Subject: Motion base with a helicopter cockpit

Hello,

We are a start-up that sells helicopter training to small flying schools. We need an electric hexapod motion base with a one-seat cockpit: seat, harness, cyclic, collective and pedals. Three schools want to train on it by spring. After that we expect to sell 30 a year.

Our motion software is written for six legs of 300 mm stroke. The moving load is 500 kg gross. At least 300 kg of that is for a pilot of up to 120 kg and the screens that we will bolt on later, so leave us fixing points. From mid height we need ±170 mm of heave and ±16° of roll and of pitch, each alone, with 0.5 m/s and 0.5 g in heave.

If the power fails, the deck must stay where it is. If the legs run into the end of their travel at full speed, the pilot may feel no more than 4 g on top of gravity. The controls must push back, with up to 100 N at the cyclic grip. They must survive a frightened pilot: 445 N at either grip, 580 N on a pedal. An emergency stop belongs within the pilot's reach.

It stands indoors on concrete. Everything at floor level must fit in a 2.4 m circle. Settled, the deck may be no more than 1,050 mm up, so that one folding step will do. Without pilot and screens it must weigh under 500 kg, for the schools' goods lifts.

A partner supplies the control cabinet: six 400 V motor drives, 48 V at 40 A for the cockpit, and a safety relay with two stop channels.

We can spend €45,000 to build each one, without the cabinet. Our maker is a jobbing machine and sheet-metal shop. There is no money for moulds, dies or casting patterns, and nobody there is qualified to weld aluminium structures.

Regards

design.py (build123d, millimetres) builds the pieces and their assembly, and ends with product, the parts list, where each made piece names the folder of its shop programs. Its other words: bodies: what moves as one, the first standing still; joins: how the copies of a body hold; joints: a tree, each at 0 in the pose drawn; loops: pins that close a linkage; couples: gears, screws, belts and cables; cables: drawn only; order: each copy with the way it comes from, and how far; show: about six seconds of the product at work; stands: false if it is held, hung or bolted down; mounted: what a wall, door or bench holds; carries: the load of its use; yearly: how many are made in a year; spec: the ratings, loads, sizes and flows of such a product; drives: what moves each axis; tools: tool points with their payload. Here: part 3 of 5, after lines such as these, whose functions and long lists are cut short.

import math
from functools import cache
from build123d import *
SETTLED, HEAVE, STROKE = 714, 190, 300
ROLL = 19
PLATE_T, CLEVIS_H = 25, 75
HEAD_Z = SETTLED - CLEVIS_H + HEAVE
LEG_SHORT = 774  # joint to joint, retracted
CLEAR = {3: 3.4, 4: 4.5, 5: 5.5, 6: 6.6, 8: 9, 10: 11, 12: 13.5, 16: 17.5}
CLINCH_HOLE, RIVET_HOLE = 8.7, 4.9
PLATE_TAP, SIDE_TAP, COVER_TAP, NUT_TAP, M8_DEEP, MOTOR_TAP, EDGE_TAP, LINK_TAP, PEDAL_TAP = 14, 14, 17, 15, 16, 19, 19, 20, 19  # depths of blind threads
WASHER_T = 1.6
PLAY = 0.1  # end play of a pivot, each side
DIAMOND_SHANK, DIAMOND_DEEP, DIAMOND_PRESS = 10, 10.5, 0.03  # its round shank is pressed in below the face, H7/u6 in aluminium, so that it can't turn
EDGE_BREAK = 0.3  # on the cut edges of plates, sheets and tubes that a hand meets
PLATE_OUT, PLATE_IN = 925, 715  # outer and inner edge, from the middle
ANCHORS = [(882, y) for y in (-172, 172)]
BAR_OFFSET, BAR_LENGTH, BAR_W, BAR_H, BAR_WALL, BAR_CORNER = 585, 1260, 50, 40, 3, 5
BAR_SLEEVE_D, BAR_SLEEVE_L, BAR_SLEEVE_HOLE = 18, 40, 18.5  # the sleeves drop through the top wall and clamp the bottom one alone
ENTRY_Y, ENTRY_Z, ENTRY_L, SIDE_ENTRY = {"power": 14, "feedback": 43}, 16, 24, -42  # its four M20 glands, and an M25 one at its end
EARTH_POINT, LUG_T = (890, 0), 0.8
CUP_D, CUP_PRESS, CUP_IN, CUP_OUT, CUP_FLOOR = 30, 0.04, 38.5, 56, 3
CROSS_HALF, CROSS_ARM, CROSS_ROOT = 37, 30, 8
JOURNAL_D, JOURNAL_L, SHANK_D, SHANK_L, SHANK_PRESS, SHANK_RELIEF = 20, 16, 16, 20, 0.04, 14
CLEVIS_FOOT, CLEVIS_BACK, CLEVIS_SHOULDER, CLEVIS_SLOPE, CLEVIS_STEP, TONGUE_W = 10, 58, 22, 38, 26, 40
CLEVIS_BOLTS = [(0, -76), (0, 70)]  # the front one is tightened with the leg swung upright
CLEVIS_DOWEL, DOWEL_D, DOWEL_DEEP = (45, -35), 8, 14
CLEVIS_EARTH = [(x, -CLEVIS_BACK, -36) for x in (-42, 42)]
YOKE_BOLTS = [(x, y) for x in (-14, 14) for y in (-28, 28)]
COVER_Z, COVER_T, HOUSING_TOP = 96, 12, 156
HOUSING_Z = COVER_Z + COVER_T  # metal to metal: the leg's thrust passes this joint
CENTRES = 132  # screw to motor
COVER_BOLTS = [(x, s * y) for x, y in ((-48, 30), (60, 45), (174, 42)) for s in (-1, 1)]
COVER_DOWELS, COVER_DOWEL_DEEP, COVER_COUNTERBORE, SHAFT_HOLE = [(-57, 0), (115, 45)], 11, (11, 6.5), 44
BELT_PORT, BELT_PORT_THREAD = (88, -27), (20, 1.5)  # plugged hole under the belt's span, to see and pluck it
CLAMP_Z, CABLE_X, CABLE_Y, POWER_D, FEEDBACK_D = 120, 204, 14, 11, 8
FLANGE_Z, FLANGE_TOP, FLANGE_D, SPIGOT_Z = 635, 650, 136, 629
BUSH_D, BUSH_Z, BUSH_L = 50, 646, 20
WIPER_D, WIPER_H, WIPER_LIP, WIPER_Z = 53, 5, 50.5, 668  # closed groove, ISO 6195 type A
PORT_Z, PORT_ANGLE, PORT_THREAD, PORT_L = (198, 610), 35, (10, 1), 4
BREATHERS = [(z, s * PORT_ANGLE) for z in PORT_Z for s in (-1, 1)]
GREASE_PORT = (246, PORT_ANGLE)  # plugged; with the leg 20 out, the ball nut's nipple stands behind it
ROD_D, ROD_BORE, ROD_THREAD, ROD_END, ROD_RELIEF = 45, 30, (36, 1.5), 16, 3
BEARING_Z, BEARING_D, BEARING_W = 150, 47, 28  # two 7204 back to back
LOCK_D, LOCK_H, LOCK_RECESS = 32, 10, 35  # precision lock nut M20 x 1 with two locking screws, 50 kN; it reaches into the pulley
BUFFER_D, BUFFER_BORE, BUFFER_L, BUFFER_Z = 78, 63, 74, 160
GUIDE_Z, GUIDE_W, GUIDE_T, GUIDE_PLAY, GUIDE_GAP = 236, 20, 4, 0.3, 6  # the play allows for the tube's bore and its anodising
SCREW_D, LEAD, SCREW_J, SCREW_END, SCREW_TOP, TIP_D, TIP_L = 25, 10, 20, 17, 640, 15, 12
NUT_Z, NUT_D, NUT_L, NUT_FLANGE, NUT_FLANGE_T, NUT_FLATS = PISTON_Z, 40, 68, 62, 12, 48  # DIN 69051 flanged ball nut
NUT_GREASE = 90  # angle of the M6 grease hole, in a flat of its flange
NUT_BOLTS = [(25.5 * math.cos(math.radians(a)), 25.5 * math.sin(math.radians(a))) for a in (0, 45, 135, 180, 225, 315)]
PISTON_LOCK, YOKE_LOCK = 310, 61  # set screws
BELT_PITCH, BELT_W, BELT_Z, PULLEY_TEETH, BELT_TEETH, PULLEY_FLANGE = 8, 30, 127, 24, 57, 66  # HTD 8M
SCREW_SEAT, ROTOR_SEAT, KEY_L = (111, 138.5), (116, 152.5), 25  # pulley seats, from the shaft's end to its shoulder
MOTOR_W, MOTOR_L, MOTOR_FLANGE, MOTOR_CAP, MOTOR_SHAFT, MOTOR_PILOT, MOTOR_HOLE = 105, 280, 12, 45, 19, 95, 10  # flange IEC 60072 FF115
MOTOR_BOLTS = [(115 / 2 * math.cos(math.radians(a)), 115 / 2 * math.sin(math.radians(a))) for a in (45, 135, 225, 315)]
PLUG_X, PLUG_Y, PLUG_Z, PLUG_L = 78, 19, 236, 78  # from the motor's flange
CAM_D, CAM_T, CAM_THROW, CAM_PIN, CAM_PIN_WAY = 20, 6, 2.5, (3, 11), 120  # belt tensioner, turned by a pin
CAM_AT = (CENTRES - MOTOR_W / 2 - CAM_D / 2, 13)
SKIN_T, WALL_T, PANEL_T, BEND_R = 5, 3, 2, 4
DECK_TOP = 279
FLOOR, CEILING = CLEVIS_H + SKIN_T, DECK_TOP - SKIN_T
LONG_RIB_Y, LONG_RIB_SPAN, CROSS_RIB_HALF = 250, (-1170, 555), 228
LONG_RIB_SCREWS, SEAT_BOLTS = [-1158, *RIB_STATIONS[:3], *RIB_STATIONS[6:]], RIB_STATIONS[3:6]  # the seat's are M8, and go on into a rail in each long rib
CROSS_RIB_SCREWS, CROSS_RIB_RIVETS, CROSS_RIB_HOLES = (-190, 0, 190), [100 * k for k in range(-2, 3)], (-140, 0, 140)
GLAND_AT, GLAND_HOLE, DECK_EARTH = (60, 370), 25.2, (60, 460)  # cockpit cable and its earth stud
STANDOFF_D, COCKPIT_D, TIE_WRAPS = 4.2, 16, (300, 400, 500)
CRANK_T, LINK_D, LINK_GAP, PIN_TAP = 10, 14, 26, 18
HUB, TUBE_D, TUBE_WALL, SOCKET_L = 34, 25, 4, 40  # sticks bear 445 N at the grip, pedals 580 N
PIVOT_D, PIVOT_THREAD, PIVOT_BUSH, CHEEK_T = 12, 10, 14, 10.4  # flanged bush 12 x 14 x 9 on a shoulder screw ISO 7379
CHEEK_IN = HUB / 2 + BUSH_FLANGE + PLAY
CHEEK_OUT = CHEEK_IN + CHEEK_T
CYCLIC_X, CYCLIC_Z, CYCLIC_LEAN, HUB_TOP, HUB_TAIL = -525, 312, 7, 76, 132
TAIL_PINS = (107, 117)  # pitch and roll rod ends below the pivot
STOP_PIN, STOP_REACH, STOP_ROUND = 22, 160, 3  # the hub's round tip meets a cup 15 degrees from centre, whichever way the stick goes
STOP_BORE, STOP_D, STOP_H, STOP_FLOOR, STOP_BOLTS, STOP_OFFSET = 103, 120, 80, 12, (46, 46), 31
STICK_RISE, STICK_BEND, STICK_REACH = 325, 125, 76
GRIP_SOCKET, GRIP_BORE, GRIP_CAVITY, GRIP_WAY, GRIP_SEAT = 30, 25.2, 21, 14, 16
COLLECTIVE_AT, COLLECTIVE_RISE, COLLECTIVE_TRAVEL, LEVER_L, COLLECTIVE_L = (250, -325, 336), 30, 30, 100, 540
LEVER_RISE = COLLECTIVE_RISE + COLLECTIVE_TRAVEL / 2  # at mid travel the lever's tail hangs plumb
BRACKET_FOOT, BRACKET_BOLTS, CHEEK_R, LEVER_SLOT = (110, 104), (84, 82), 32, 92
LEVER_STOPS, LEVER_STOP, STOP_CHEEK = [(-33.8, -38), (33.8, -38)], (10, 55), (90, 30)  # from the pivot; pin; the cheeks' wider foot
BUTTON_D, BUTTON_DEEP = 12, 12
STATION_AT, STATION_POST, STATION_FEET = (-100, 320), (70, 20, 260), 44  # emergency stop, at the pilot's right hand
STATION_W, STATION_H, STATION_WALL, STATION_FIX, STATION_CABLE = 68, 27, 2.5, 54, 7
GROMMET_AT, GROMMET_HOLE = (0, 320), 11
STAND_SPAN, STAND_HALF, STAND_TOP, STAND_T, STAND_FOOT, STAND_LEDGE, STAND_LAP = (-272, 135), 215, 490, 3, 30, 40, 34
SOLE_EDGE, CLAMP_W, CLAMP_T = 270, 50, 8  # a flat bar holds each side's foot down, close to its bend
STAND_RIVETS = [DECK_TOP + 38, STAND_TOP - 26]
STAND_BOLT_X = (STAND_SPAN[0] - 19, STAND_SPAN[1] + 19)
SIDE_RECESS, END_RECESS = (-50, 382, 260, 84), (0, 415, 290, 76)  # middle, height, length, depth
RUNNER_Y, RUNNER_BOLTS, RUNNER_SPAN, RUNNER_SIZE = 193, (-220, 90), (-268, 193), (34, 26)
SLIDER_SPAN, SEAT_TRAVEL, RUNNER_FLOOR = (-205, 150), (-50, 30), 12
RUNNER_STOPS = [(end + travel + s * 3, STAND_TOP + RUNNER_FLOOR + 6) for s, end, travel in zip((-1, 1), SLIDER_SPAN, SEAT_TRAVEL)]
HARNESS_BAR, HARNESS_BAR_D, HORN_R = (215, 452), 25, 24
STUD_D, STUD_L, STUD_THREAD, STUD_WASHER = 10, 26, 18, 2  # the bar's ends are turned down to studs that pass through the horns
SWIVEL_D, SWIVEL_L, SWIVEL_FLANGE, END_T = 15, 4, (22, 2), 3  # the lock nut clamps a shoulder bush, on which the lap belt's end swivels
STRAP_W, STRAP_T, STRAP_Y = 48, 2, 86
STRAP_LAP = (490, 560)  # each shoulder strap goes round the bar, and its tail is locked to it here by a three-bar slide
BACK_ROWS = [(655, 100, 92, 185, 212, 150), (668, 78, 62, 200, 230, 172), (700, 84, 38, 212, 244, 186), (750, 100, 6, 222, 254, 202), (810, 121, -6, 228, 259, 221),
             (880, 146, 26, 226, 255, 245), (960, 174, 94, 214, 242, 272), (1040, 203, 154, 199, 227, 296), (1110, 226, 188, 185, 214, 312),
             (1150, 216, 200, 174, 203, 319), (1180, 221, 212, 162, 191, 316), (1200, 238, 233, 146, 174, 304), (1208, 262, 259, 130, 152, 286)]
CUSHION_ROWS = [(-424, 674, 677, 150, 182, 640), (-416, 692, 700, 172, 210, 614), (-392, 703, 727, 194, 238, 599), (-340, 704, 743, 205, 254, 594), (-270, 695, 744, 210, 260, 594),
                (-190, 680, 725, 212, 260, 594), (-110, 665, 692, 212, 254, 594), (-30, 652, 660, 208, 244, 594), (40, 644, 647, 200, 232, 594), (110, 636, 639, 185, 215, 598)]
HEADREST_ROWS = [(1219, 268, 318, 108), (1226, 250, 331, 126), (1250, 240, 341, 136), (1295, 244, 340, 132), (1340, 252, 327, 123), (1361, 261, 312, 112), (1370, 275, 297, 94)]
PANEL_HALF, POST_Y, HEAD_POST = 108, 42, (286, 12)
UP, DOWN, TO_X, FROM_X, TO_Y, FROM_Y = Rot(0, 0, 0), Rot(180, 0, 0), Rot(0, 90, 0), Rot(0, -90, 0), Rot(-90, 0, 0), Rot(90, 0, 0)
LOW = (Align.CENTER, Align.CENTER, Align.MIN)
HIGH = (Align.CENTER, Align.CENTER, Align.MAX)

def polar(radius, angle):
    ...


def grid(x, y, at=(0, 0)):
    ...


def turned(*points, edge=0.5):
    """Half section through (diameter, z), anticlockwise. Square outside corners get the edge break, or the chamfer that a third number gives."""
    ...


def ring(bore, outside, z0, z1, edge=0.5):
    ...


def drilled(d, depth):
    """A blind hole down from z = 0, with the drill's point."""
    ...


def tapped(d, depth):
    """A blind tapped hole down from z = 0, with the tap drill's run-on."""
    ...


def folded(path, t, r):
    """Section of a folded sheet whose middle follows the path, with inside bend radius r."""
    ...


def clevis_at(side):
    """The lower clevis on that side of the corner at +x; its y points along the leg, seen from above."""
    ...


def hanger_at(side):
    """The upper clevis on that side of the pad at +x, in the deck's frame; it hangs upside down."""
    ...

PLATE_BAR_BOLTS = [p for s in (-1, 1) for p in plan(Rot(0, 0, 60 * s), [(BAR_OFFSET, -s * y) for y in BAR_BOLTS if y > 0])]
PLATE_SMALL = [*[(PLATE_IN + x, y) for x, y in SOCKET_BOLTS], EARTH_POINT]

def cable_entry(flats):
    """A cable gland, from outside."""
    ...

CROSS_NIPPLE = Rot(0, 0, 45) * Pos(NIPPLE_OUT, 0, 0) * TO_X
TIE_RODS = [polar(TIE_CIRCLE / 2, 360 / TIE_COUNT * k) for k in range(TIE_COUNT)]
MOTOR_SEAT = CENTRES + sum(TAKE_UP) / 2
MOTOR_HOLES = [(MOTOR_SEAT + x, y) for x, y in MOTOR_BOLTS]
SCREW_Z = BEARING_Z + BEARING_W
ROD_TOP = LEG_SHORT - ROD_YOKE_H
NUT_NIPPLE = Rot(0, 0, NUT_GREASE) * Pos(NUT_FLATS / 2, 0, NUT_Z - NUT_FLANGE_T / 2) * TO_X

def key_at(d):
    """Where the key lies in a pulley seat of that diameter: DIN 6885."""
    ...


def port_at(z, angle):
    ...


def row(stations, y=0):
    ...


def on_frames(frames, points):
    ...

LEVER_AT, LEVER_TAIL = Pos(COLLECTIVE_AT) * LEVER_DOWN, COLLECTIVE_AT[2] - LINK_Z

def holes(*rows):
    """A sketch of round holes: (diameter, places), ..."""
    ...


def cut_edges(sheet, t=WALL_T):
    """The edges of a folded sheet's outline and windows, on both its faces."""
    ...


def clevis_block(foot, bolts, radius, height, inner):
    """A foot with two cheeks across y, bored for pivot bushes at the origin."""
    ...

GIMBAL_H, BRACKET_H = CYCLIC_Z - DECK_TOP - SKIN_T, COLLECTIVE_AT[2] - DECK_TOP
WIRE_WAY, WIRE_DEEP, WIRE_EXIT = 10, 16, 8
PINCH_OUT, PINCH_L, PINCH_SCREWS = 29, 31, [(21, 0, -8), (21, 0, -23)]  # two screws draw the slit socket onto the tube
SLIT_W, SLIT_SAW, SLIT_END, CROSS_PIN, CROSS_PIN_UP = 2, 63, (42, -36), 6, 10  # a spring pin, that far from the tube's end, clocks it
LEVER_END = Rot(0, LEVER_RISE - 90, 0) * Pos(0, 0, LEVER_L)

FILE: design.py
def socket_side(length):
    """Side view of an arm that ends at the origin in a socket with its pinch lug."""
    root = (HUB / 2, HUB / 2 - PINCH_OUT - PINCH_L)
    with BuildSketch() as side:
        Polygon((-HUB / 2, 0), (-HUB / 2, -length), (HUB / 2, -length), root, (PINCH_OUT, -PINCH_L), (PINCH_OUT, 0), align=None)
        fillet(side.vertices().sort_by_distance(root)[0], 10)
    return side.sketch


@cache
def tube_socket():
    """Down from z = 0: the tube's seat with its slit, pinch screws and cross pin, and the way by which the grip's wires leave toward -x."""
    with BuildPart() as cutter:
        Cylinder(TUBE_D / 2, SOCKET_L, align=HIGH)
        add(drilled(WIRE_WAY, SOCKET_L + WIRE_DEEP))
        with BuildSketch(Plane.XZ):
            SlotCenterPoint((SLIT_END[0], 0), SLIT_END, SLIT_SAW)
        extrude(amount=SLIT_W / 2, both=True)
        for side, d in ((FROM_Y, CLEAR[6]), (TO_Y, 6)):
            with Locations(*[Pos(p) * side for p in PINCH_SCREWS]):
                Cylinder(d / 2, HUB / 2, align=LOW)
        with Locations(Pos(0, 0, CROSS_PIN_UP - SOCKET_L) * TO_Y):
            Cylinder(CROSS_PIN / 2, HUB)
        with Locations(Pos(0, 0, -SOCKET_L - WIRE_EXIT) * FROM_X):
            Cylinder(WIRE_EXIT / 2, HUB, align=LOW)
    return cutter.part


def make_stick_hub():
    with BuildPart() as hub:
        extrude(Pos(0, 0, HUB_TOP) * (Plane.XZ * socket_side(HUB_TOP + HUB_TAIL)), HUB / 2, both=True)
        Cylinder(STOP_PIN / 2, STOP_REACH, align=HIGH)
        fillet(hub.edges().sort_by(Axis.Z)[0], STOP_ROUND)
        add(Pos(0, 0, HUB_TOP) * tube_socket(), mode=Mode.SUBTRACT)
        with Locations(TO_Y):
            Hole(PIVOT_THREAD / 2)
        with Locations(Pos(0, -HUB / 2, -TAIL_PINS[0]) * FROM_Y, Pos(HUB / 2, 0, -TAIL_PINS[1]) * TO_X):
            add(tapped(8, PIN_TAP), mode=Mode.SUBTRACT)
    return hub.part


def make_stick_stop():
    with BuildPart() as cup:
        revolve(turned((0, 0), (STOP_D, 0), (STOP_D, STOP_H), (STOP_BORE, STOP_H), (STOP_BORE, STOP_FLOOR), (0, STOP_FLOOR)), Axis.Z)
        with Locations(*grid(*STOP_BOLTS)):
            Hole(CLEAR[8] / 2)
    return cup.part


def make_cyclic_tube():
    low, top = HUB_TOP - SOCKET_L, STICK_RISE + STICK_BEND
    with BuildPart() as tube:
        with BuildLine(Plane.XZ):
            Line((0, low), (0, STICK_RISE))
            RadiusArc((0, STICK_RISE), (STICK_BEND, top), STICK_BEND)
            Line((STICK_BEND, top), (STICK_BEND + STICK_REACH, top))
        with BuildSketch(Plane.XY.offset(low)):
            Circle(TUBE_D / 2)
            Circle(TUBE_D / 2 - TUBE_WALL, mode=Mode.SUBTRACT)
        sweep()
        for d, x, z in ((CROSS_PIN, 0, low + CROSS_PIN_UP), (CLEAR[6], STICK_BEND + STICK_REACH - GRIP_SOCKET / 2, top)):
            with Locations(Pos(x, 0, z) * TO_Y):
                Cylinder(d / 2, 2 * TUBE_D, mode=Mode.SUBTRACT)
    return tube.part


def lever_slot():
    with BuildSketch() as shape:
        RectangleRounded(LEVER_SLOT, 2 * CHEEK_IN, 6)
    return shape.sketch


def make_collective_bracket():
    with BuildPart() as bracket:
        add(clevis_block(BRACKET_FOOT, BRACKET_BOLTS, CHEEK_R, BRACKET_H, CHEEK_IN))
        with Locations((0, 0, -BRACKET_H)):
            Box(STOP_CHEEK[0], 2 * CHEEK_OUT, STOP_CHEEK[1], align=LOW)
        extrude(lever_slot(), BRACKET_H, dir=(0, 0, -1), mode=Mode.SUBTRACT)
        with Locations(*[Pos(x, 0, z) * TO_Y for x, z in LEVER_STOPS]):
            Cylinder(LEVER_STOP[0] / 2, 2 * CHEEK_OUT, mode=Mode.SUBTRACT)
    return bracket.part


def lever_outline():
    with BuildSketch() as shape:
        with Locations((0, -LEVER_TAIL / 2)):
            SlotCenterToCenter(LEVER_TAIL, HUB, rotation=90)
        add(Rot(0, 0, 90 - LEVER_RISE) * Pos(0, LEVER_L) * socket_side(LEVER_L))
        fillet(shape.vertices().filter_by(lambda v: v.X < 0 and v.Y < 0).sort_by_distance((0, 0))[0], 12)
    return shape.sketch


def make_collective_lever():
    with BuildPart() as lever:
        extrude(Plane.XZ * lever_outline(), HUB / 2, both=True)
        add(LEVER_END * tube_socket(), mode=Mode.SUBTRACT)
        with Locations(TO_Y):
            Hole(PIVOT_THREAD / 2)
        add(Pos(0, -HUB / 2, -LEVER_TAIL) * FROM_Y * tapped(8, PIN_TAP), mode=Mode.SUBTRACT)
    return lever.part


COLLECTIVE_TUBE = COLLECTIVE_L - LEVER_L + SOCKET_L


def make_collective_tube():
    with BuildPart() as tube:
        revolve(ring(TUBE_D - 2 * TUBE_WALL, TUBE_D, 0, COLLECTIVE_TUBE, edge=0), Axis.Z)
        for d, z in ((CROSS_PIN, CROSS_PIN_UP), (CLEAR[6], COLLECTIVE_TUBE - GRIP_SOCKET / 2)):
            with Locations(Pos(0, 0, z) * TO_Y):
                Cylinder(d / 2, 2 * TUBE_D, mode=Mode.SUBTRACT)
    return tube.part

# Grips stand on the tube's end. Rows: height, middle in x, half depth, half width.
CYCLIC_GRIP = [(0, -4, 16, 15), (22, -2, 17, 15), (44, 0, 20, 17), (66, 2, 21, 17), (88, 1, 18, 15), (108, -2, 21, 18), (126, -3, 28, 24), (142, -1, 27, 23), (154, 0, 19, 16)]
COLLECTIVE_GRIP = [(-4, 0, 18, 18), (20, 2, 20, 19), (45, 2, 22, 20), (70, -3, 22, 20), (92, -12, 26, 23), (112, -21, 33, 27), (130, -27, 33, 27), (144, -30, 24, 20)]
CYCLIC_BUTTONS = [Pos(-22, 0, 116) * FROM_X, Pos(23, 0, 136) * TO_X, Pos(0, 0, 154)]  # radio trigger, trim release, trim
COLLECTIVE_BUTTONS = [Pos(-30, 0, 144), Pos(-50, 0, 114) * FROM_X]  # starter, governor
GRIP_FOOT = 38
THUMB_REST = Pos(8, -6, 62) * Rot(0, 0, -40) * Rot(0, 55, 0)


def grip(rows, socket, buttons, way, rests=()):
    with BuildPart() as handle:
        loft([Pos(x, 0, z) * Face(Wire.make_ellipse(deep, wide)) for z, x, deep, wide in rows])
        for rest in rests:
            add(rest * Solid.revolve(turned((0, 0), (24, 0, 0), (24, 32, 4), (0, 32)), 360, Axis.Z))
        with Locations(socket):
            add(Solid.revolve(turned((0, -GRIP_SOCKET), (GRIP_FOOT, -GRIP_SOCKET, 2), (GRIP_FOOT, 16, 5), (0, 16)), 360, Axis.Z))
            Cylinder(GRIP_BORE / 2, GRIP_SOCKET, align=HIGH, mode=Mode.SUBTRACT)
            Box(GRIP_FOOT, SLIT_W, GRIP_SOCKET, align=(Align.MIN, Align.CENTER, Align.MAX), mode=Mode.SUBTRACT)  # the cross bolt draws this slit shut
            Cylinder(GRIP_CAVITY / 2, 20, mode=Mode.SUBTRACT)
            with Locations(Pos(0, 0, -GRIP_SOCKET / 2) * TO_Y):
                Cylinder(CLEAR[6] / 2, 2 * GRIP_FOOT, mode=Mode.SUBTRACT)
                with Locations(Pos(0, 0, GRIP_SEAT), DOWN * Pos(0, 0, GRIP_SEAT)):
                    Cylinder(8.5, 8, align=LOW, mode=Mode.SUBTRACT)  # room for a socket
        with Locations(*buttons):
            Cylinder(BUTTON_D / 2 + 2.5, 12, align=LOW, mode=Mode.SUBTRACT)
            Cylinder(BUTTON_D / 2 + 0.15, 2 * BUTTON_DEEP + 4, align=HIGH, mode=Mode.SUBTRACT)
        with Locations(way):  # for the wires
            Cylinder(GRIP_WAY / 2, 136, align=LOW, mode=Mode.SUBTRACT)
    return handle.part


def make_cyclic_grip():
    return grip(CYCLIC_GRIP, TO_X, CYCLIC_BUTTONS, Pos(4, 0, 0) * Rot(0, -2, 0), [THUMB_REST])


def make_collective_grip():
    return grip(COLLECTIVE_GRIP, UP, COLLECTIVE_BUTTONS, Pos(2, 0, -2) * Rot(0, -11, 0))


def make_push_button():
    with BuildPart() as button:
        revolve(turned((0, -BUTTON_DEEP), (BUTTON_D, -BUTTON_DEEP), (BUTTON_D, 0), (16, 0), (16, 2), (13, 2), (13, 8, 2), (0, 8)), Axis.Z)
    return button.part


STATION_SCREWS, STATION_TAP = row((-STATION_FIX / 2, STATION_FIX / 2)), 12
STATION_ENTRY = Pos(STATION_W / 2, 0, STATION_H / 2) * TO_X


def make_stop_post():
    with BuildPart() as post:
        Box(*STATION_POST, align=LOW)
        with Locations(DOWN), GridLocations(STATION_FEET, 0, 2, 1):
            add(tapped(8, EDGE_TAP), mode=Mode.SUBTRACT)
        with Locations((0, 0, STATION_POST[2])), Locations(*STATION_SCREWS):
            add(tapped(4, STATION_TAP), mode=Mode.SUBTRACT)
    return post.part


def station_half():
    with BuildPart() as tray:
        with BuildSketch():
            RectangleRounded(STATION_W, STATION_W, 5)
        extrude(amount=STATION_H)
        offset(amount=-STATION_WALL, openings=tray.faces().sort_by(Axis.Z)[-1])
    return tray.part


def make_emergency_stop_box():
    with BuildPart() as box:
        add(station_half())
        with Locations(*STATION_SCREWS):
            Hole(CLEAR[4] / 2)
        with Locations(STATION_ENTRY):
            add(cable_entry(19))
            Cylinder(STATION_CABLE / 2, 2 * ENTRY_L, mode=Mode.SUBTRACT)
    return box.part


def make_emergency_stop_lid():
    with BuildPart() as lid:
        add(Pos(0, 0, 2 * STATION_H) * DOWN * station_half())
        Hole(11)
        with Locations((0, 0, 2 * STATION_H)), GridLocations(STATION_FIX, STATION_FIX, 2, 2):  # its captive screws
            Cylinder(3, 3, mode=Mode.SUBTRACT)
    return lid.part


def make_emergency_stop_button():
    """Mushroom head of 40 on a 29 collar, with its two contact blocks below the lid."""
    with BuildPart() as button:
        revolve(turned((0, -10), (29, -10), (29, -STATION_WALL), (22, -STATION_WALL), (22, 0), (29, 0), (29, 11), (18, 11), (18, 20), (40, 20), (40, 39, 0), (0, 39)), Axis.Z)
        fillet(button.edges().filter_by(GeomType.CIRCLE).sort_by(Axis.Z)[-1], 9)
        with Locations((0, 0, -10)):
            Box(36, 22, 36, align=HIGH)
    return button.part


def make_grommet():
    with BuildPart() as grommet:
        revolve(turned((STATION_CABLE, -3), (GROMMET_HOLE - 1, -3), (GROMMET_HOLE + 1.6, 0), (GROMMET_HOLE, 0), (GROMMET_HOLE, SKIN_T), (14, SKIN_T), (14, SKIN_T + 2), (STATION_CABLE, SKIN_T + 2)), Axis.Z)
    return grommet.part


# ================================================================ seat
STAND_FACE, SIDE_STAND = Plane.XZ.offset(STAND_HALF), (STAND_SPAN[0] + 2, STAND_SPAN[1] - 2)
STAND_LAPS = [(x, z) for x in (STAND_SPAN[0] + 22, STAND_SPAN[1] - 22) for z in STAND_RIVETS]


def recess(middle, height, length, deep, more=0):
    with BuildSketch() as shape, Locations((middle, height)):
        RectangleRounded(length + 2 * more, deep + 2 * more, 16)
    return shape.sketch


def make_left_stand(deburred=True):
    (x0, x1), web, t = SIDE_STAND, STAND_T / 2 - STAND_HALF, STAND_T
    section = folded([(-SOLE_EDGE, DECK_TOP + t / 2), (web, DECK_TOP + t / 2), (web, STAND_TOP - t / 2), (STAND_LEDGE - STAND_HALF, STAND_TOP - t / 2)], t, t)
    with BuildPart() as side:
        extrude(Plane.YZ.offset(x0) * section, x1 - x0, dir=(1, 0, 0))
        with BuildSketch(STAND_FACE):  # horn for the harness bar
            x, z = HARNESS_BAR
            Polygon((x1, z - 4 * HORN_R), (x + HORN_R, z - HORN_R), (x + HORN_R, z + HORN_R), (x1, z + HORN_R), align=None)
            fillet(vertices().group_by(Axis.X)[-1], 16)
        extrude(amount=-t)
        with BuildSketch(STAND_FACE):
            add(recess(*SIDE_RECESS))
            add(holes((RIVET_HOLE, STAND_LAPS), (CLEAR[10], [HARNESS_BAR])))
        extrude(amount=-t, mode=Mode.SUBTRACT)
        extrude(Pos(0, 0, STAND_TOP) * holes((CLEAR[8], row(RUNNER_BOLTS, -RUNNER_Y))), -t, mode=Mode.SUBTRACT)
        extrude(Pos(0, 0, DECK_TOP) * holes((CLEAR[8], row(SEAT_BOLTS, -LONG_RIB_Y))), t, mode=Mode.SUBTRACT)
        if deburred:
            chamfer(cut_edges(side, t), EDGE_BREAK)
    return side.part


def make_right_stand(deburred=True):
    with BuildPart() as side:
        add(mirror(make_left_stand(deburred), Plane.XZ, mode=Mode.PRIVATE))
    return side.part


def make_stand_end(deburred=True):
    """Its outside lies on x = 0; the laps reach inward to +x, the foot outward."""
    t, half, low, top = STAND_T, STAND_HALF - 1.5 * STAND_T, DECK_TOP + 12, STAND_TOP - 7
    with BuildPart() as end:
        extrude(Pos(0, 0, low) * folded([(STAND_LAP, half), (t / 2, half), (t / 2, -half), (STAND_LAP, -half)], t, t), top - low, dir=(0, 0, 1))
        extrude(Plane.XZ * folded([(-STAND_FOOT, DECK_TOP + t / 2), (t / 2, DECK_TOP + t / 2), (t / 2, low)], t, t), half - 8, both=True)
        extrude(Plane.YZ * recess(*END_RECESS), t, dir=(1, 0, 0), mode=Mode.SUBTRACT)
        extrude(Plane.XZ * holes((RIVET_HOLE, [(x - STAND_SPAN[0], z) for x, z in STAND_LAPS[:2]])), STAND_HALF, both=True, mode=Mode.SUBTRACT)
        extrude(Pos(0, 0, DECK_TOP) * holes((CLEAR[6], [(STAND_BOLT_X[0] - STAND_SPAN[0], y) for y in CROSS_RIB_SCREWS])), t, mode=Mode.SUBTRACT)
        if deburred:
            chamfer(cut_edges(end, t), EDGE_BREAK)
    return end.part


def make_stand_panel():
    with BuildPart() as panel:
        extrude(recess(0, 0, END_RECESS[2], SIDE_RECESS[3], more=16), STAND_T, dir=(0, 0, 1))
    return panel.part


CLAMP_OFFSET = SOLE_EDGE - CLAMP_W / 2 - LONG_RIB_Y


def make_stand_clamp():
    """The right one, about the line of its screws; turned over, it fits the left."""
    with BuildPart() as bar:
        with Locations((sum(SIDE_STAND) / 2, CLAMP_OFFSET)):
            Box(SIDE_STAND[1] - SIDE_STAND[0], CLAMP_W, CLAMP_T)
        with Locations(*row(SEAT_BOLTS)):
            Hole(CLEAR[8] / 2)
    return bar.part


HARNESS_HALF = STAND_HALF - STAND_T
STUD_END = HARNESS_HALF + STUD_L


def make_harness_bar():
    end = [(HARNESS_BAR_D, HARNESS_HALF), (STUD_D, HARNESS_HALF), (STUD_D, STUD_END, 1), (0, STUD_END)]
    with BuildPart() as bar:
        revolve(turned(*[(d, -z, *edge) for d, z, *edge in end[::-1]], *end), Axis.Z)
    return bar.part


def evenly(rows, count=26):
    """Rows at even steps, on curves through the given ones that never overshoot."""
    steps = [math.hypot(b[0] - a[0], max(abs(v - u) for u, v in zip(a[1:], b[1:]))) for a, b in zip(rows, rows[1:])]
    rates = [[(v - u) / h for u, v in zip(a, b)] for a, b, h in zip(rows, rows[1:], steps)]
    slopes = [rates[0], *([2 * p * q / (p + q) if p * q > 0 else 0 for p, q in zip(a, b)] for a, b in zip(rates, rates[1:])), rates[-1]]
    out = []
    for i in range(count):
        s, k = i * sum(steps) / (count - 1), 0
        while k < len(steps) - 1 and s > steps[k]:
            s, k = s - steps[k], k + 1
        t, h = s / steps[k], steps[k]
        out.append([(1 + 2 * t) * (1 - t) ** 2 * a + t * (1 - t) ** 2 * h * p + t * t * (3 - 2 * t) * b + t * t * (t - 1) * h * q for a, b, p, q in zip(rows[k], rows[k + 1], slopes[k], slopes[k + 1])])
    return out


def padded(point, panel, crest, across, half, far):
    """Section of an upholstered part: a middle panel between two bolsters. point(depth, y) places it."""
    seam, rise, thick = min(PANEL_HALF, 0.62 * across), crest - panel, far - crest
    side = [(panel, seam), (panel + 0.42 * rise - 0.03 * thick, seam + 0.4 * (across - seam)), (panel + 0.9 * rise - 0.02 * thick, seam + 0.78 * (across - seam)), (crest, across + 0.15 * (half - across)),
            (crest + 0.17 * thick, half - 0.15 * (half - across)), (crest + 0.5 * thick, half), (crest + 0.86 * thick, half - 0.3 * (half - across)), (far, half - 1.2 * (half - across))]
    right, left = [[point(d, s * y) for d, y in side] for s in (1, -1)]
    return Wire([Edge.make_spline([left[0], point(panel - 0.07 * (far - panel), 0), right[0]], parameters=[0, 1, 2]), Edge.make_spline(right, parameters=list(range(8))),
                 Edge.make_line(right[-1], left[-1]), Edge.make_spline(left[::-1], parameters=list(range(8)))])


HINGE_AT, HINGE_D = (84, 734), 30
LATCH_AT = [Pos(246, s * 210, 1076) * Rot(0, 17, 0) * way for s, way in ((-1, FROM_Y), (1, TO_Y))]
BACK_SEAMS = [(914, 159), (950, 171), (986, 184), (1110, 226)]  # stitched across the middle panel
CUSHION_SEAM, HEADREST_SEAM = (-270, 695), 104


def head_posts():
    x, d = HEAD_POST
    return [Pos(x, s * POST_Y, BACK_ROWS[-1][0] - 60) * Solid.make_cylinder(d / 2, 110) for s in (-1, 1)]


def make_seat_back():
    with BuildPart() as back:
        add(Solid.make_loft([padded(lambda x, y: Vector(x, y, z), *rest) for z, *rest in evenly(BACK_ROWS)]))
        with Locations(*[Pos(x - 8, 0, z) * TO_Y for z, x in BACK_SEAMS]):
            Cylinder(5, 2 * PANEL_HALF - 30, mode=Mode.SUBTRACT)
        with Locations(Pos(HINGE_AT[0], 0, HINGE_AT[1]) * TO_Y):
            Cylinder(HINGE_D / 2, 600, mode=Mode.SUBTRACT)
        add(head_posts(), mode=Mode.SUBTRACT)
        with BuildSketch(*[Plane(at) for at in LATCH_AT]):
            SlotOverall(84, 36, rotation=90)
        extrude(amount=30, mode=Mode.SUBTRACT)
    return back.part


def make_seat_latch():
    with BuildPart() as latch:
        with BuildSketch():
            SlotOverall(84, 36, rotation=90)
        extrude(amount=14)
        with BuildSketch():
            SlotOverall(44, 16, rotation=90)
        extrude(amount=26)
        fillet(latch.edges().group_by(Axis.Z)[-1], 4)
    return latch.part


def make_seat_cushion():
    with BuildPart() as cushion:
        add(Solid.make_loft([padded(lambda z, y: Vector(x, y, z), *rest) for x, *rest in evenly(CUSHION_ROWS)]))
        with Locations(Pos(CUSHION_SEAM[0], 0, CUSHION_SEAM[1] + 8) * TO_Y):
            Cylinder(5, 2 * PANEL_HALF - 30, mode=Mode.SUBTRACT)
        Box(1200, 600, PAN_TOP, align=LOW, mode=Mode.SUBTRACT)
    return cushion.part


def make_headrest():
    with BuildPart() as rest:
        for z, x0, x1, half in evenly(HEADREST_ROWS, 14):
            with BuildSketch(Plane.XY.offset(z)), Locations(((x0 + x1) / 2, 0)):
                RectangleRounded(x1 - x0, 2 * half, 0.3 * (x1 - x0))
        loft()
        for side in (-1, 1):  # the seams of its side panels
            edge = section(rest.part, Plane.XZ.offset(side * HEADREST_SEAM), mode=Mode.PRIVATE).face()
            outer, inner = [scale(edge, by, about=edge.center(), mode=Mode.PRIVATE) for by in (1.1, 0.95)]
            extrude(outer - inner, 1.5, both=True, mode=Mode.SUBTRACT)
        add(head_posts())
    return rest.part


PAN_TOP, PAN_ROWS = 600, [(STAND_TOP + RUNNER_SIZE[1], -372, 140, 208), (550, -396, 140, 216), (600, -388, 120, 218)]


def slider_section():
    """The runner's upper rail, seen along x: a T on its head. Its balls and its catch are left out"""
    with BuildSketch(Plane.YZ) as tee, Locations((0, STAND_TOP + RUNNER_FLOOR)):
        Rectangle(RUNNER_SIZE[0] - 8, 6, align=(Align.CENTER, Align.MIN))
        Rectangle(RUNNER_SIZE[0] - 16, RUNNER_SIZE[1] - RUNNER_FLOOR, align=(Align.CENTER, Align.MIN))
    return tee.sketch


def make_seat_runner():
    (x0, x1), (wide, high) = RUNNER_SPAN, RUNNER_SIZE
    with BuildPart() as runner:
        with Locations(((x0 + x1) / 2, 0, STAND_TOP)):
            Box(x1 - x0, wide, high - 1, align=LOW)
        extrude(Pos(x0, 0, 0) * slider_section(), x1 - x0, dir=(1, 0, 0), mode=Mode.SUBTRACT)
        extrude(Pos(0, 0, STAND_TOP) * holes((8, row(RUNNER_BOLTS))), RUNNER_FLOOR, mode=Mode.SUBTRACT)
        extrude(Plane.XZ * holes((CLEAR[6], RUNNER_STOPS)), wide, both=True, mode=Mode.SUBTRACT)
    return runner.part


def make_seat_frame():
    (x0, x1), (x, z), cheek = SLIDER_SPAN, HINGE_AT, 260
    with BuildPart() as frame:
        for level, front, rear, half in PAN_ROWS:
            with BuildSketch(Plane.XY.offset(level)), Locations(((front + rear) / 2, 0)):
                RectangleRounded(rear - front, 2 * half, 36)
        loft(ruled=True)
        for side in (-1, 1):
            extrude(Pos(x0, side * RUNNER_Y, 0) * slider_section(), x1 - x0, dir=(1, 0, 0))
        with BuildLine() as bow:  # release bow of the runners
            FilletPolyline((-230, -200, 533), (-250, -228, 533), (-414, -205, 533), (-414, 205, 533), (-250, 228, 533), (-230, 200, 533), radius=22)
        sweep(Plane(bow.wire() @ 0, z_dir=bow.wire() % 0) * Face(Wire.make_circle(6)), bow.wire())
        with BuildSketch(Plane.XZ.offset(cheek), Plane.XZ.offset(-cheek - 6)):  # recliner covers
            SlotCenterPoint((x - 6, z - 72), (x, z), 78)
        extrude(amount=6)
        with Locations(Pos(x, 0, z) * TO_Y):
            Cylinder(HINGE_D / 2, 2 * cheek)
            with Locations(Pos(0, 0, cheek + 6), DOWN * Pos(0, 0, cheek + 6)):  # handwheels
                add(Solid.revolve(turned((0, 0), (82, 0, 0), (82, 20, 6), (0, 20)), 360, Axis.Z))
        with Locations(Pos(x - 12, 0, z - 156) * TO_Y):
            Cylinder(12, 2 * cheek)
    return frame.part


def strap(stations):
    """Webbing through (x, y, z, direction of its width)."""
    sections = []
    rows = evenly([(0, *place, *across) for place, across in stations], 5 * len(stations))
    for k, r in enumerate(rows):
        along = (Vector(rows[min(k + 1, len(rows) - 1)][1:4]) - Vector(rows[max(k - 1, 0)][1:4])).normalized()
        across = Vector(r[4:]) - along * along.dot(Vector(r[4:]))
        sections.append(Face.make_rect(STRAP_W, STRAP_T, Plane(r[1:4], across, along)).outer_wire())
    return Solid.make_loft(sections)


SHOULDER_STRAP = [(33, 680), (38, 697), (45, 720), (72, 790), (104, 880), (132, 950), (156, 1011), (181, 1090), (197, 1150), (205, 1186), (226, 1207), (265, 1213), (306, 1205), (323, 1178), (325, 1120),
                  (300, 960), (262, 720), (232, 590), (227.6, 556)]
STRAP_TAIL = [(146.3, 986), (134, 964), (119, 930), (107, 900)]  # hangs from the adjuster
LAP_STRAP = [((40, 42, 694), (0.3, 0, 1)), ((40, 80, 696), (0.3, 0, 1)), ((40, 112, 697), (0.3, 0, 1)), ((36, 128, 698), (0.3, 0, 1)), ((26, 158, 699), (0.3, 0, 1)),
             ((16, 188, 700), (0.3, 0, 1)), ((0, 240, 694), (0.5, -0.2, 0.8)), ((4, 274, 660), (0.9, -0.1, 0.4)),
             ((40, 280, 598), (0.85, 0, 0.5)), ((106, 262, 530), (0.7, 0, 0.7)), ((156, 224, 494), (0.6, 0, 0.8)), ((174, 221, 481), (0.6, 0, 0.8)), ((190, 221, 469), (0.6, 0, 0.8))]
BUCKLE_AT, ADJUSTER_AT = Pos(40, 0, 694) * Rot(0, 17, 0), Pos(156, 0, 1011) * Rot(0, 20, 0)
LAP_ADJUSTERS = [Plane((27.3, s * 154, 699), (0.91, s * 0.313, -0.272), (-0.316, s * 0.948, 0.032)).location for s in (-1, 1)]


def webbing_edge(points):
    """Side view of webbing that runs through the points."""
    path = [Vector(r[1:]) for r in evenly([(0, *p) for p in points], 5 * len(points))]
    outs = [(path[min(k + 1, len(path) - 1)] - path[max(k - 1, 0)]).normalized().rotate(Axis.Z, 90) * STRAP_T / 2 for k in range(len(path))]
    left, right = [[p + out * s for p, out in zip(path, outs)] for s in (1, -1)]
    return Face(Wire([Edge.make_spline(right), Edge.make_line(right[-1], left[-1]), Edge.make_spline(left[::-1]), Edge.make_line(left[0], right[0])]))


def strap_loop():
    """Side view of the strap's end: round the bar and back up beside itself."""
    (x, z), r, (low, high) = HARNESS_BAR, HARNESS_BAR_D / 2, STRAP_LAP
    with BuildSketch() as loop:
        with BuildLine():
            leaves = Vector(x, z) + Vector(polar(r + STRAP_T, 145))
            ThreePointArc((x + r + STRAP_T, z), (x, z - r - STRAP_T), leaves)
            Polyline(leaves, (x + r - STRAP_T, low), (x + r - STRAP_T, high), (x + r + STRAP_T, high), (x + r + STRAP_T, z))
        make_face()
        with BuildLine():
            leaves = Vector(x, z) + Vector(polar(r, 145))
            ThreePointArc((x + r, z), (x, z - r), leaves)
            Polyline(leaves, (x + r, low), (x + r, z))
        make_face(mode=Mode.SUBTRACT)
    return loop.sketch


def make_shoulder_strap():
    with BuildPart() as webbing:
        for run in (webbing_edge(SHOULDER_STRAP), webbing_edge(STRAP_TAIL), strap_loop()):
            extrude(Plane.XZ * run, STRAP_W / 2, both=True)
    return webbing.part


def make_harness_slide():
    with BuildPart() as slide:
        Box(2 * STRAP_T + 6, STRAP_W + 14, 44)
        fillet(slide.edges().filter_by(Axis.X), 5)
        Box(2 * STRAP_T, STRAP_W + 1, 44, mode=Mode.SUBTRACT)  # both layers are woven through its bars, and drawn straight
        with Locations((0, 0, -9), (0, 0, 9)):
            Box(20, STRAP_W + 1, 9, mode=Mode.SUBTRACT)
    return slide.part


def make_right_lap_strap():
    with BuildPart() as webbing:
        add(strap(LAP_STRAP))
    return webbing.part


def make_left_lap_strap():
    with BuildPart() as webbing:
        add(mirror(make_right_lap_strap(), Plane.XZ, mode=Mode.PRIVATE))
    return webbing.part


def make_harness_buckle():
    with BuildPart() as buckle:
        Box(22, 84, 56)
        chamfer(buckle.edges(), 3)
        with Locations((-11, -18, 0)):
            Box(8, 20, 44, mode=Mode.SUBTRACT)
    return buckle.part


def make_harness_release():
    with BuildPart() as release, Locations((-11, -18, 0)):
        Box(8, 19.6, 43.6)
    return release.part


def make_harness_adjuster():
    with BuildPart() as adjuster:
        Box(12, STRAP_W + 14, 46)
        fillet(adjuster.edges().filter_by(Axis.X), 6)
        Box(STRAP_T + 1, STRAP_W + 1, 46, mode=Mode.SUBTRACT)
        with Locations((-6, 0, -10), (-6, 0, 10)):
            Box(12, STRAP_W - 2, 12, mode=Mode.SUBTRACT)
    return adjuster.part


def make_harness_end():
    with BuildPart() as fitting:
        with BuildSketch(Plane.XZ):
            SlotCenterPoint((-12, 9), (0, 0), 42)
            Circle(SWIVEL_D / 2 + 0.15, mode=Mode.SUBTRACT)
        extrude(amount=END_T / 2, both=True)
    return fitting.part


def make_harness_bush():
    (flange, t), bore = SWIVEL_FLANGE, STUD_D + 0.2
    with BuildPart() as bush:
        revolve(turned((bore, 0), (SWIVEL_D, 0), (SWIVEL_D, SWIVEL_L), (flange, SWIVEL_L), (flange, SWIVEL_L + t), (bore, SWIVEL_L + t), edge=0.2), Axis.Z)
    return bush.part


# ================================================================ where each copy stands, and in what order it goes on
# Tie rods, ring nuts, glands, and all screws of belt covers, pulleys, pivots, rod ends, yokes, ball nuts, pads, outriggers, webs, rails, seat and stand go in with medium threadlocker, for which no join is listed
# The faces that the screws and nuts of seat, stand and harness clamp are masked when they are coated.
DECK_AT = Pos(0, 0, HEAD_Z) * Rot(ROLL, 0, 0)
LEGS = [(Rot(0, 0, 120 * k) * clevis_at(s), DECK_AT * Rot(0, 0, 120 * k + 60 * s) * hanger_at(-s), s) for k in range(3) for s in (1, -1)]
places, bodies, joins, joints, loops, couples, drives, cables = {}, {"base": []}, [], [], [], [], [], []


def point(frame, *p):
    return list((frame * Pos(*p)).position if p else frame.position)


def way(frame, *v):
    return list((frame * Pos(*v)).position - frame.position)


class Bench:
    """A sub-assembly in its own frame: its copies, in the order in which they go on."""

    def __init__(self, name, frame, body):
        self.name, self.frame, self.body, self.steps = name, frame, body, []

    def copy(self, piece, at=UP, body=None):
        places.setdefault(piece, []).append(self.frame * at)
        name = f"{piece}-{len(places[piece])}"
        bodies.setdefault(body or self.body, []).append(name)
        return name

    def step(self, copies, at=UP, travel=60, **words):
        """The copies come in along the z of at, unless the words give another way."""
        if "path" in words:
            words["path"] = [way(self.frame, *move) for move in words["path"]]
        self.steps.append({"put": copies, **(words or {"from": way(self.frame * at, 0, 0, 1), "travel": travel})})
        return copies

    def put(self, piece, at=UP, come=None, travel=60, body=None, join=None, **words):
        name = self.step([self.copy(piece, at, body)], at if come is None else come, travel, **words)[0]
        if join:
            joins.append([name, *join])
        return name

    def each(self, piece, spots, turn=UP, travel=60, body=None, join=None, frame=UP, **words):
        """Several copies that lie the same way round, in one step."""
        names = self.step([self.copy(piece, frame * Pos(*p) * turn, body) for p in spots], frame * turn, travel, **words)
        joins.extend([name, *join] for name in names if join)
        return names

    def aside(self, name, at=UP, body=None):
        return Bench(f"{self.name} {name}", self.frame * at, body or self.body)

    def bring(self, group, come=UP, travel=100, **words):
        self.steps.append({"group": group.name, "steps": group.steps})
        self.step([f"@{group.name}"], come, travel, **words)


def at_height(points, z):
    return [(*p, z) for p in points]


def hinge(name, on, moves, frame, axis, span=None, **words):
    joints.append({"name": name, "type": "hinge", "on": on, "moves": moves, "at": point(frame), "axis": way(frame, *axis), **({"range": span} if span else {}), **words})


def via(body, frame, p, heading):
    return [body, point(frame, *p), way(frame, *heading)]


def cable(d, finish, *through):
    cables.append({"d": d, "finish": finish, "through": list(through)})


def diamond_pin(bench, holder, face, pilot, at, turn=UP):
    """It clocks what a dowel or pilot has placed; its lands lie across the line between the two."""
    line = Plane(at, Vector(at) - Vector(pilot), (0, 0, 1)).location
    bench.put("Diamond pin", face * line * turn * Pos(0, 0, -DIAMOND_DEEP), travel=15, join=(holder, "press"))


def pin_joint(bench, frame, fork, cross, fork_body, cross_body):
    """Two trunnions along the z of frame, then their needle cups and circlips."""
    ends = frame, frame * DOWN
    for end in ends:  # both ears are still open: a sleeve anvil, 28 x 21, goes through the far one and backs the cross's arm
        bench.put("Trunnion", end * Pos(0, 0, CROSS_HALF), travel=46, body=cross_body, join=(cross, "press"))
    for end in ends:
        bench.put("Needle cup", end, travel=25, body=fork_body, join=(fork, "press"))
        bench.put("Cup circlip", end * Pos(0, 0, CUP_OUT), travel=10, body=fork_body)


def leg_frames(foot, head, side):
    """Barrel and rod (both drawn retracted), and the two crosses. The motor lies on the outer side."""
    along = (head.position - foot.position).normalized()
    frames = []
    for clevis, outward in ((foot, side), (head, side)):
        pin = Vector(way(clevis, outward, 0, 0))
        swing = along.cross(pin).normalized()
        frames += [Plane(clevis.position, swing.cross(along), along).location, Plane(clevis.position, pin, pin.cross(swing)).location]
    return frames[0], frames[2] * Pos(0, 0, -LEG_SHORT), frames[1], frames[3]

def build_leg(n, foot, head, side):
    """One actuator with both its universal joints, which are pressed together on the bench."""
    barrel_at, rod_at, foot_cross_at, head_cross_at = leg_frames(foot, head, side)
    barrel, rod, screw, rotor, foot_cross, head_cross = (f"{body} {n}" for body in ("barrel", "rod", "screw", "rotor", "foot cross", "head cross"))
    leg, out = Bench(f"leg {n}", barrel_at, barrel), barrel_at.inverse() * rod_at
    motor_at = Pos(CENTRES, 0, HOUSING_TOP)
    rotor_at = Pos(CENTRES, 0) * Rot(0, 0, 180 / PULLEY_TEETH)  # the belt has an odd number of teeth, so the pulleys stand half a tooth apart

    ram = leg.aside("ram", out * Rot(0, 0, PORT_ANGLE - NUT_GREASE), rod)
    spindle, nut = ram.step([leg.copy("Ball screw", body=screw), ram.copy("Ball nut")])
    carrier = ram.aside("piston")
    carrier.put("Piston")
    for half in (UP, Rot(0, 0, 180)):
        carrier.put("Guide shell", half * Pos(0, 0, GUIDE_Z), half * TO_X, 45)
    ram.bring(carrier, travel=440)
    ram.each("Button screw M6x25", at_height(NUT_BOLTS, NUT_Z - NUT_FLANGE_T), DOWN, 30)
    ram.put("Funnel nipple", NUT_NIPPLE, travel=20)
    ram.step([leg.copy("Tip sleeve", Pos(0, 0, SCREW_TOP + PLAY / 2), screw)], travel=25)
    ram.step([leg.copy("Tip circlip", Pos(0, 0, SCREW_TOP + TIP_L), screw)], travel=15)
    tube = ram.put("Rod", travel=370)
    ram.put("Set screw M6x8", Pos(ROD_THREAD[0] / 2 + 8, 0, PISTON_LOCK) * TO_X, travel=15)

    core = leg.aside("core")
    cartridge = core.put("Bearing cartridge")
    outer, inner = core.step([core.copy("Thrust bearing outer", Pos(0, 0, BEARING_Z)), core.copy("Thrust bearing inner", Pos(0, 0, BEARING_Z), screw)])
    core.put("Ring nut", Pos(0, 0, SCREW_Z), travel=25)
    core.put("Buffer", Pos(0, 0, BUFFER_Z), travel=40, join=(cartridge, "glue"))
    core.bring(ram)
    core.put("Lock nut", Pos(0, 0, BEARING_Z - LOCK_H), DOWN, 45, screw)  # its locking screws are tightened before the core goes into the housing
    core.put("Key 5x25", key_at(SCREW_END)[1], travel=10, body=screw)

    housing = leg.put("Belt housing")
    leg.bring(core)
    leg.put("Barrel", travel=950)
    tie_rods = leg.each("Tie rod", TIE_RODS, travel=30)
    top = leg.aside("head")
    top.put("Buffer", Pos(0, 0, FLANGE_Z - BUFFER_L), DOWN, 15, join=(top.put("Head"), "glue"))
    leg.bring(top, travel=430)
    leg.each("Sleeve nut", TIE_RODS, travel=35)
    seal = leg.aside("gland")
    gland = seal.put("Gland")
    seal.put("Rod bush", Pos(0, 0, BUSH_Z), DOWN, 45, join=(gland, "press"))
    seal.put("Wiper", Pos(0, 0, WIPER_Z), travel=15, join=(gland, "snap"))
    leg.bring(seal, travel=400)
    for port in BREATHERS:
        leg.put("Breather", port_at(*port), travel=12)
    leg.put("Grease port plug", port_at(*GREASE_PORT), travel=12)

    drive = leg.aside("motor")
    motor, shaft = drive.step([drive.copy("Motor", motor_at), drive.copy("Rotor", rotor_at, rotor)])
    drive.put("Key 6x25", rotor_at * key_at(MOTOR_SHAFT)[1], travel=10, body=rotor)
    leg.put("Belt eccentric", Pos(CAM_AT[0], CAM_AT[1] + CAM_THROW, HOUSING_TOP), travel=15)
    leg.put("Screw M6x16", Pos(*CAM_AT, HOUSING_TOP + CAM_T), travel=20)
    leg.bring(drive, travel=50)
    wheels = leg.aside("pulleys")
    small, large = wheels.put("Motor pulley", rotor_at, body=rotor), wheels.put("Screw pulley", body=screw)
    belt = wheels.put("Belt", Pos(0, 0, BELT_Z), in_place="wound")
    leg.bring(wheels, DOWN, 50)
    for x, (end, _), body in ((0, SCREW_SEAT, screw), (CENTRES, ROTOR_SEAT, rotor)):
        leg.put("Pulley washer", Pos(x, 0, end - 0.5) * DOWN, travel=15, body=body)
        leg.put("Button screw M6x12", Pos(x, 0, end - 0.5 - WASHER_T) * DOWN, travel=20, body=body)
    for x, y in MOTOR_BOLTS:
        leg.put("Washer M8", Pos(MOTOR_SEAT + x, y, HOUSING_TOP + MOTOR_FLANGE), path=[(0, 0, 5), (x / 4, y / 4, 0), (0, y, 0)])
    leg.each("Screw M8x30", at_height(MOTOR_HOLES, HOUSING_TOP + MOTOR_FLANGE + WASHER_T), travel=35)

    leg.put("Dowel 6x20", Pos(*COVER_DOWELS[0], HOUSING_Z + 10) * DOWN, travel=15, join=(housing, "press"))
    diamond_pin(leg, housing, Pos(0, 0, HOUSING_Z), *COVER_DOWELS, DOWN)
    lid = leg.aside("cover")
    foot_yoke = lid.put("Foot yoke")
    lid.put("Belt cover", travel=20)
    lid.each("Countersunk screw M8x25", at_height(YOKE_BOLTS, COVER_Z + COVER_T), travel=30)
    leg.bring(lid, DOWN, 25)
    leg.each("Screw M6x20", at_height(COVER_BOLTS, COVER_Z + COVER_COUNTERBORE[1]), DOWN, 30)
    leg.put("Belt port plug", Pos(*BELT_PORT, COVER_Z) * DOWN, travel=15)
    leg.step([leg.copy("Motor plug", motor_at * Pos(PLUG_X, y, PLUG_Z)) for y in (-PLUG_Y, PLUG_Y)], DOWN, 20)
    leg.put("Cable clamp", Pos(0, 0, CLAMP_Z), TO_X, 20)
    leg.put("Screw M6x30", Pos(CABLE_X + 6, 0, CLAMP_Z) * TO_X, travel=35)
    leg.put("Rod cap", out * Pos(0, 0, ROD_TOP + ROD_END), travel=15, body=rod, join=(tube, "press"))
    leg.put("Yoke shim", out * Pos(0, 0, ROD_TOP), travel=25, body=rod)
    rod_yoke = leg.put("Rod yoke", out * Pos(0, 0, LEG_SHORT) * DOWN, UP, 30, rod)
    leg.put("Set screw M6x8", out * Pos(ROD_THREAD[0] / 2 + 8, 0, LEG_SHORT - YOKE_LOCK) * TO_X, travel=15, body=rod)
    for piece, at, frame, come, yoke, fork_body, body, owner in (("Foot clevis", foot, foot_cross_at, DOWN, foot_yoke, barrel, foot_cross, "base"),
                                                                 ("Head clevis", head, head_cross_at, UP, rod_yoke, rod, head_cross, "deck")):
        local, clevis_local = barrel_at.inverse() * frame, barrel_at.inverse() * at
        if way(at.inverse() * frame, 0, 1, 0)[2] < 0:  # the nipple looks away from the clevis's foot
            local *= Rot(0, 0, 180)
        cross = leg.put("Cross", local, come, 70, body)
        pin_joint(leg, local * TO_Y, yoke, cross, fork_body, body)
        group = leg.aside(piece.lower(), clevis_local, owner)
        clevis = group.put(piece)
        group.put("Dowel 8x28", Pos(*CLEVIS_DOWEL, 12 - CLEVIS_H) * DOWN, travel=20, join=(clevis, "press"))
        leg.bring(group, local * come, 80)
        pin_joint(leg, local * TO_X, clevis, cross, owner, body)
        leg.put("Grease nipple", local * CROSS_NIPPLE, travel=40, body=body)

    if n == 1:
        for z in TIE_WRAPS:
            leg.put("Cable tie", Pos(*TIE_RODS[3], z) * Rot(0, 0, 180), in_place="tied", join=(tie_rods[3], "tie"))

    length = (head.position - foot.position).length
    # The universal joints have no stops. Strokes and squeezed buffers keep the foot's pin within 31 to 74 degrees above the floor, its swing within 32, the head's
    # pin within 9 to 98 below the deck and its swing within 43. They are listed without a range, though they can't turn all round
    hinge(f"foot pin {n}", "base", foot_cross, foot_cross_at, (1, 0, 0))
    hinge(f"foot swing {n}", foot_cross, barrel, foot_cross_at, (0, 1, 0))
    # The rod is free to twist with its ball nut, and twists 23 degrees within the stroke, 27 on the buffers; the two universal joints hold it against the screw's torque.
    joints.append({"name": f"leg {n}", "type": "turn-slide", "on": barrel, "moves": rod, "at": point(barrel_at, 0, 0, BUSH_Z), "axis": way(barrel_at, 0, 0, 1),
                   "range": {"slide": [LEG_SHORT - length, LEG_SHORT + STROKE - length], "turn": [-60, 60]}})
    hinge(f"head swing {n}", rod, head_cross, head_cross_at, (0, 1, 0))
    if n == 1:
        hinge("head pin 1", head_cross, "deck", head_cross_at, (1, 0, 0))
    else:
        loops.extend({"between": [head_cross, "deck"], "at": point(head_cross_at, s * (CROSS_HALF + JOURNAL_L / 2), 0, 0), "axis": way(head_cross_at, 1, 0, 0)} for s in (-1, 1))
    hinge(screw, barrel, screw, barrel_at * Pos(0, 0, SCREW_Z), (0, 0, 1))
    hinge(rotor, barrel, rotor, barrel_at * motor_at, (0, 0, 1))
    couples.append({"follows": screw, "drive": f"leg {n}.slide", "ratio": -360 / LEAD, "between": [spindle, nut], "unit": True})
    couples.append({"follows": rotor, "drive": screw, "between": [small, large], "belt": belt})
    # 5.5 N m rated, 10 N m at the drive's torque limit and 3000 rpm, through the 1:1 belt and the screw at 90 %
    drives.append({"joint": f"leg {n}.slide", "by": [motor, shaft], "rated": 3100, "peak": 5650, "speed": 500, "brake": True})
    return leg


def build_base(shop):
    corners = [Rot(0, 0, 120 * k) for k in range(3)]
    plates = shop.step([shop.copy("Corner plate", corner) for corner in corners])
    for corner in corners:
        shop.put("Link bar", corner * Rot(0, 0, 60) * Pos(BAR_OFFSET, 0, PLATE_T + BAR_H / 2))
    shop.each("Bar sleeve", at_height(on_frames(corners, PLATE_BAR_BOLTS), PLATE_T + BAR_WALL), travel=45)
    shop.each("Screw M10x60", at_height(on_frames(corners, PLATE_BAR_BOLTS), PLATE_T + BAR_WALL + BAR_SLEEVE_L), travel=70)
    anchors = shop.each("Floor anchor", at_height(on_frames(corners, ANCHORS), PLATE_T), travel=40)
    for corner in corners:
        shop.put("Base connector", corner * Pos(PLATE_IN, 0, PLATE_T), travel=20)
    shop.each("Screw M6x16", at_height(on_frames(corners, PLATE_SMALL[:2]), PLATE_T + 5), travel=25)
    for n, (foot, head, side) in enumerate(LEGS, 1):
        shop.bring(build_leg(n, foot, head, side), travel=30)
        rear, front = [foot * Pos(*p, CLEVIS_FOOT - CLEVIS_H) for p in CLEVIS_BOLTS]
        shop.put("Screw M16x30", rear, travel=40)
        shop.put("Button screw M16x30", front, path=[(0, 0, 30.5), way(foot, 0, 60, 0)])
    for corner, pair in zip(corners, (LEGS[0:2], LEGS[2:4], LEGS[4:6])):
        for k, (foot, _, side) in enumerate(pair):
            lugs = corner * Pos(*EARTH_POINT, PLATE_T + k * LUG_T) * Rot(0, 0, 55 * side), foot * Pos(CLEVIS_EARTH[side > 0]) * FROM_Y * Rot(0, 0, -90 - 65 * side)
            for lug in lugs:
                shop.put("Ring terminal", lug, travel=15)
            shop.put("Button screw M6x12", lugs[1] * Pos(0, 0, LUG_T), travel=15)
            cable(4, "#c8cf2e rubber", via("base", lugs[0], (22, 0, 3.2), (1, 0, 0)), via("base", corner, (915, side * 62, 52), (-0.2, side, 0.6)), via("base", lugs[1], (22, 0, 3.2), (-1, 0, 0)))
        shop.put("Button screw M6x12", corner * Pos(*EARTH_POINT, PLATE_T + 2 * LUG_T), travel=20)
    return plates + anchors


def with_nuts(deck, piece, at, *rows):
    """A sheet with its clinch nuts pressed in: rows of (places in the sheet's frame, the way the nuts stand)."""
    group = deck.aside(f"{piece.lower()} {len(places.get(piece, [])) + 1}", at)
    sheet = group.put(piece)
    for spots, turn in rows:
        group.each("Clinch nut", spots, turn, 8, join=(sheet, "press"))
    return group


DECK_LUG = Pos(*DECK_EARTH, FLOOR) * Rot(0, 0, 180)
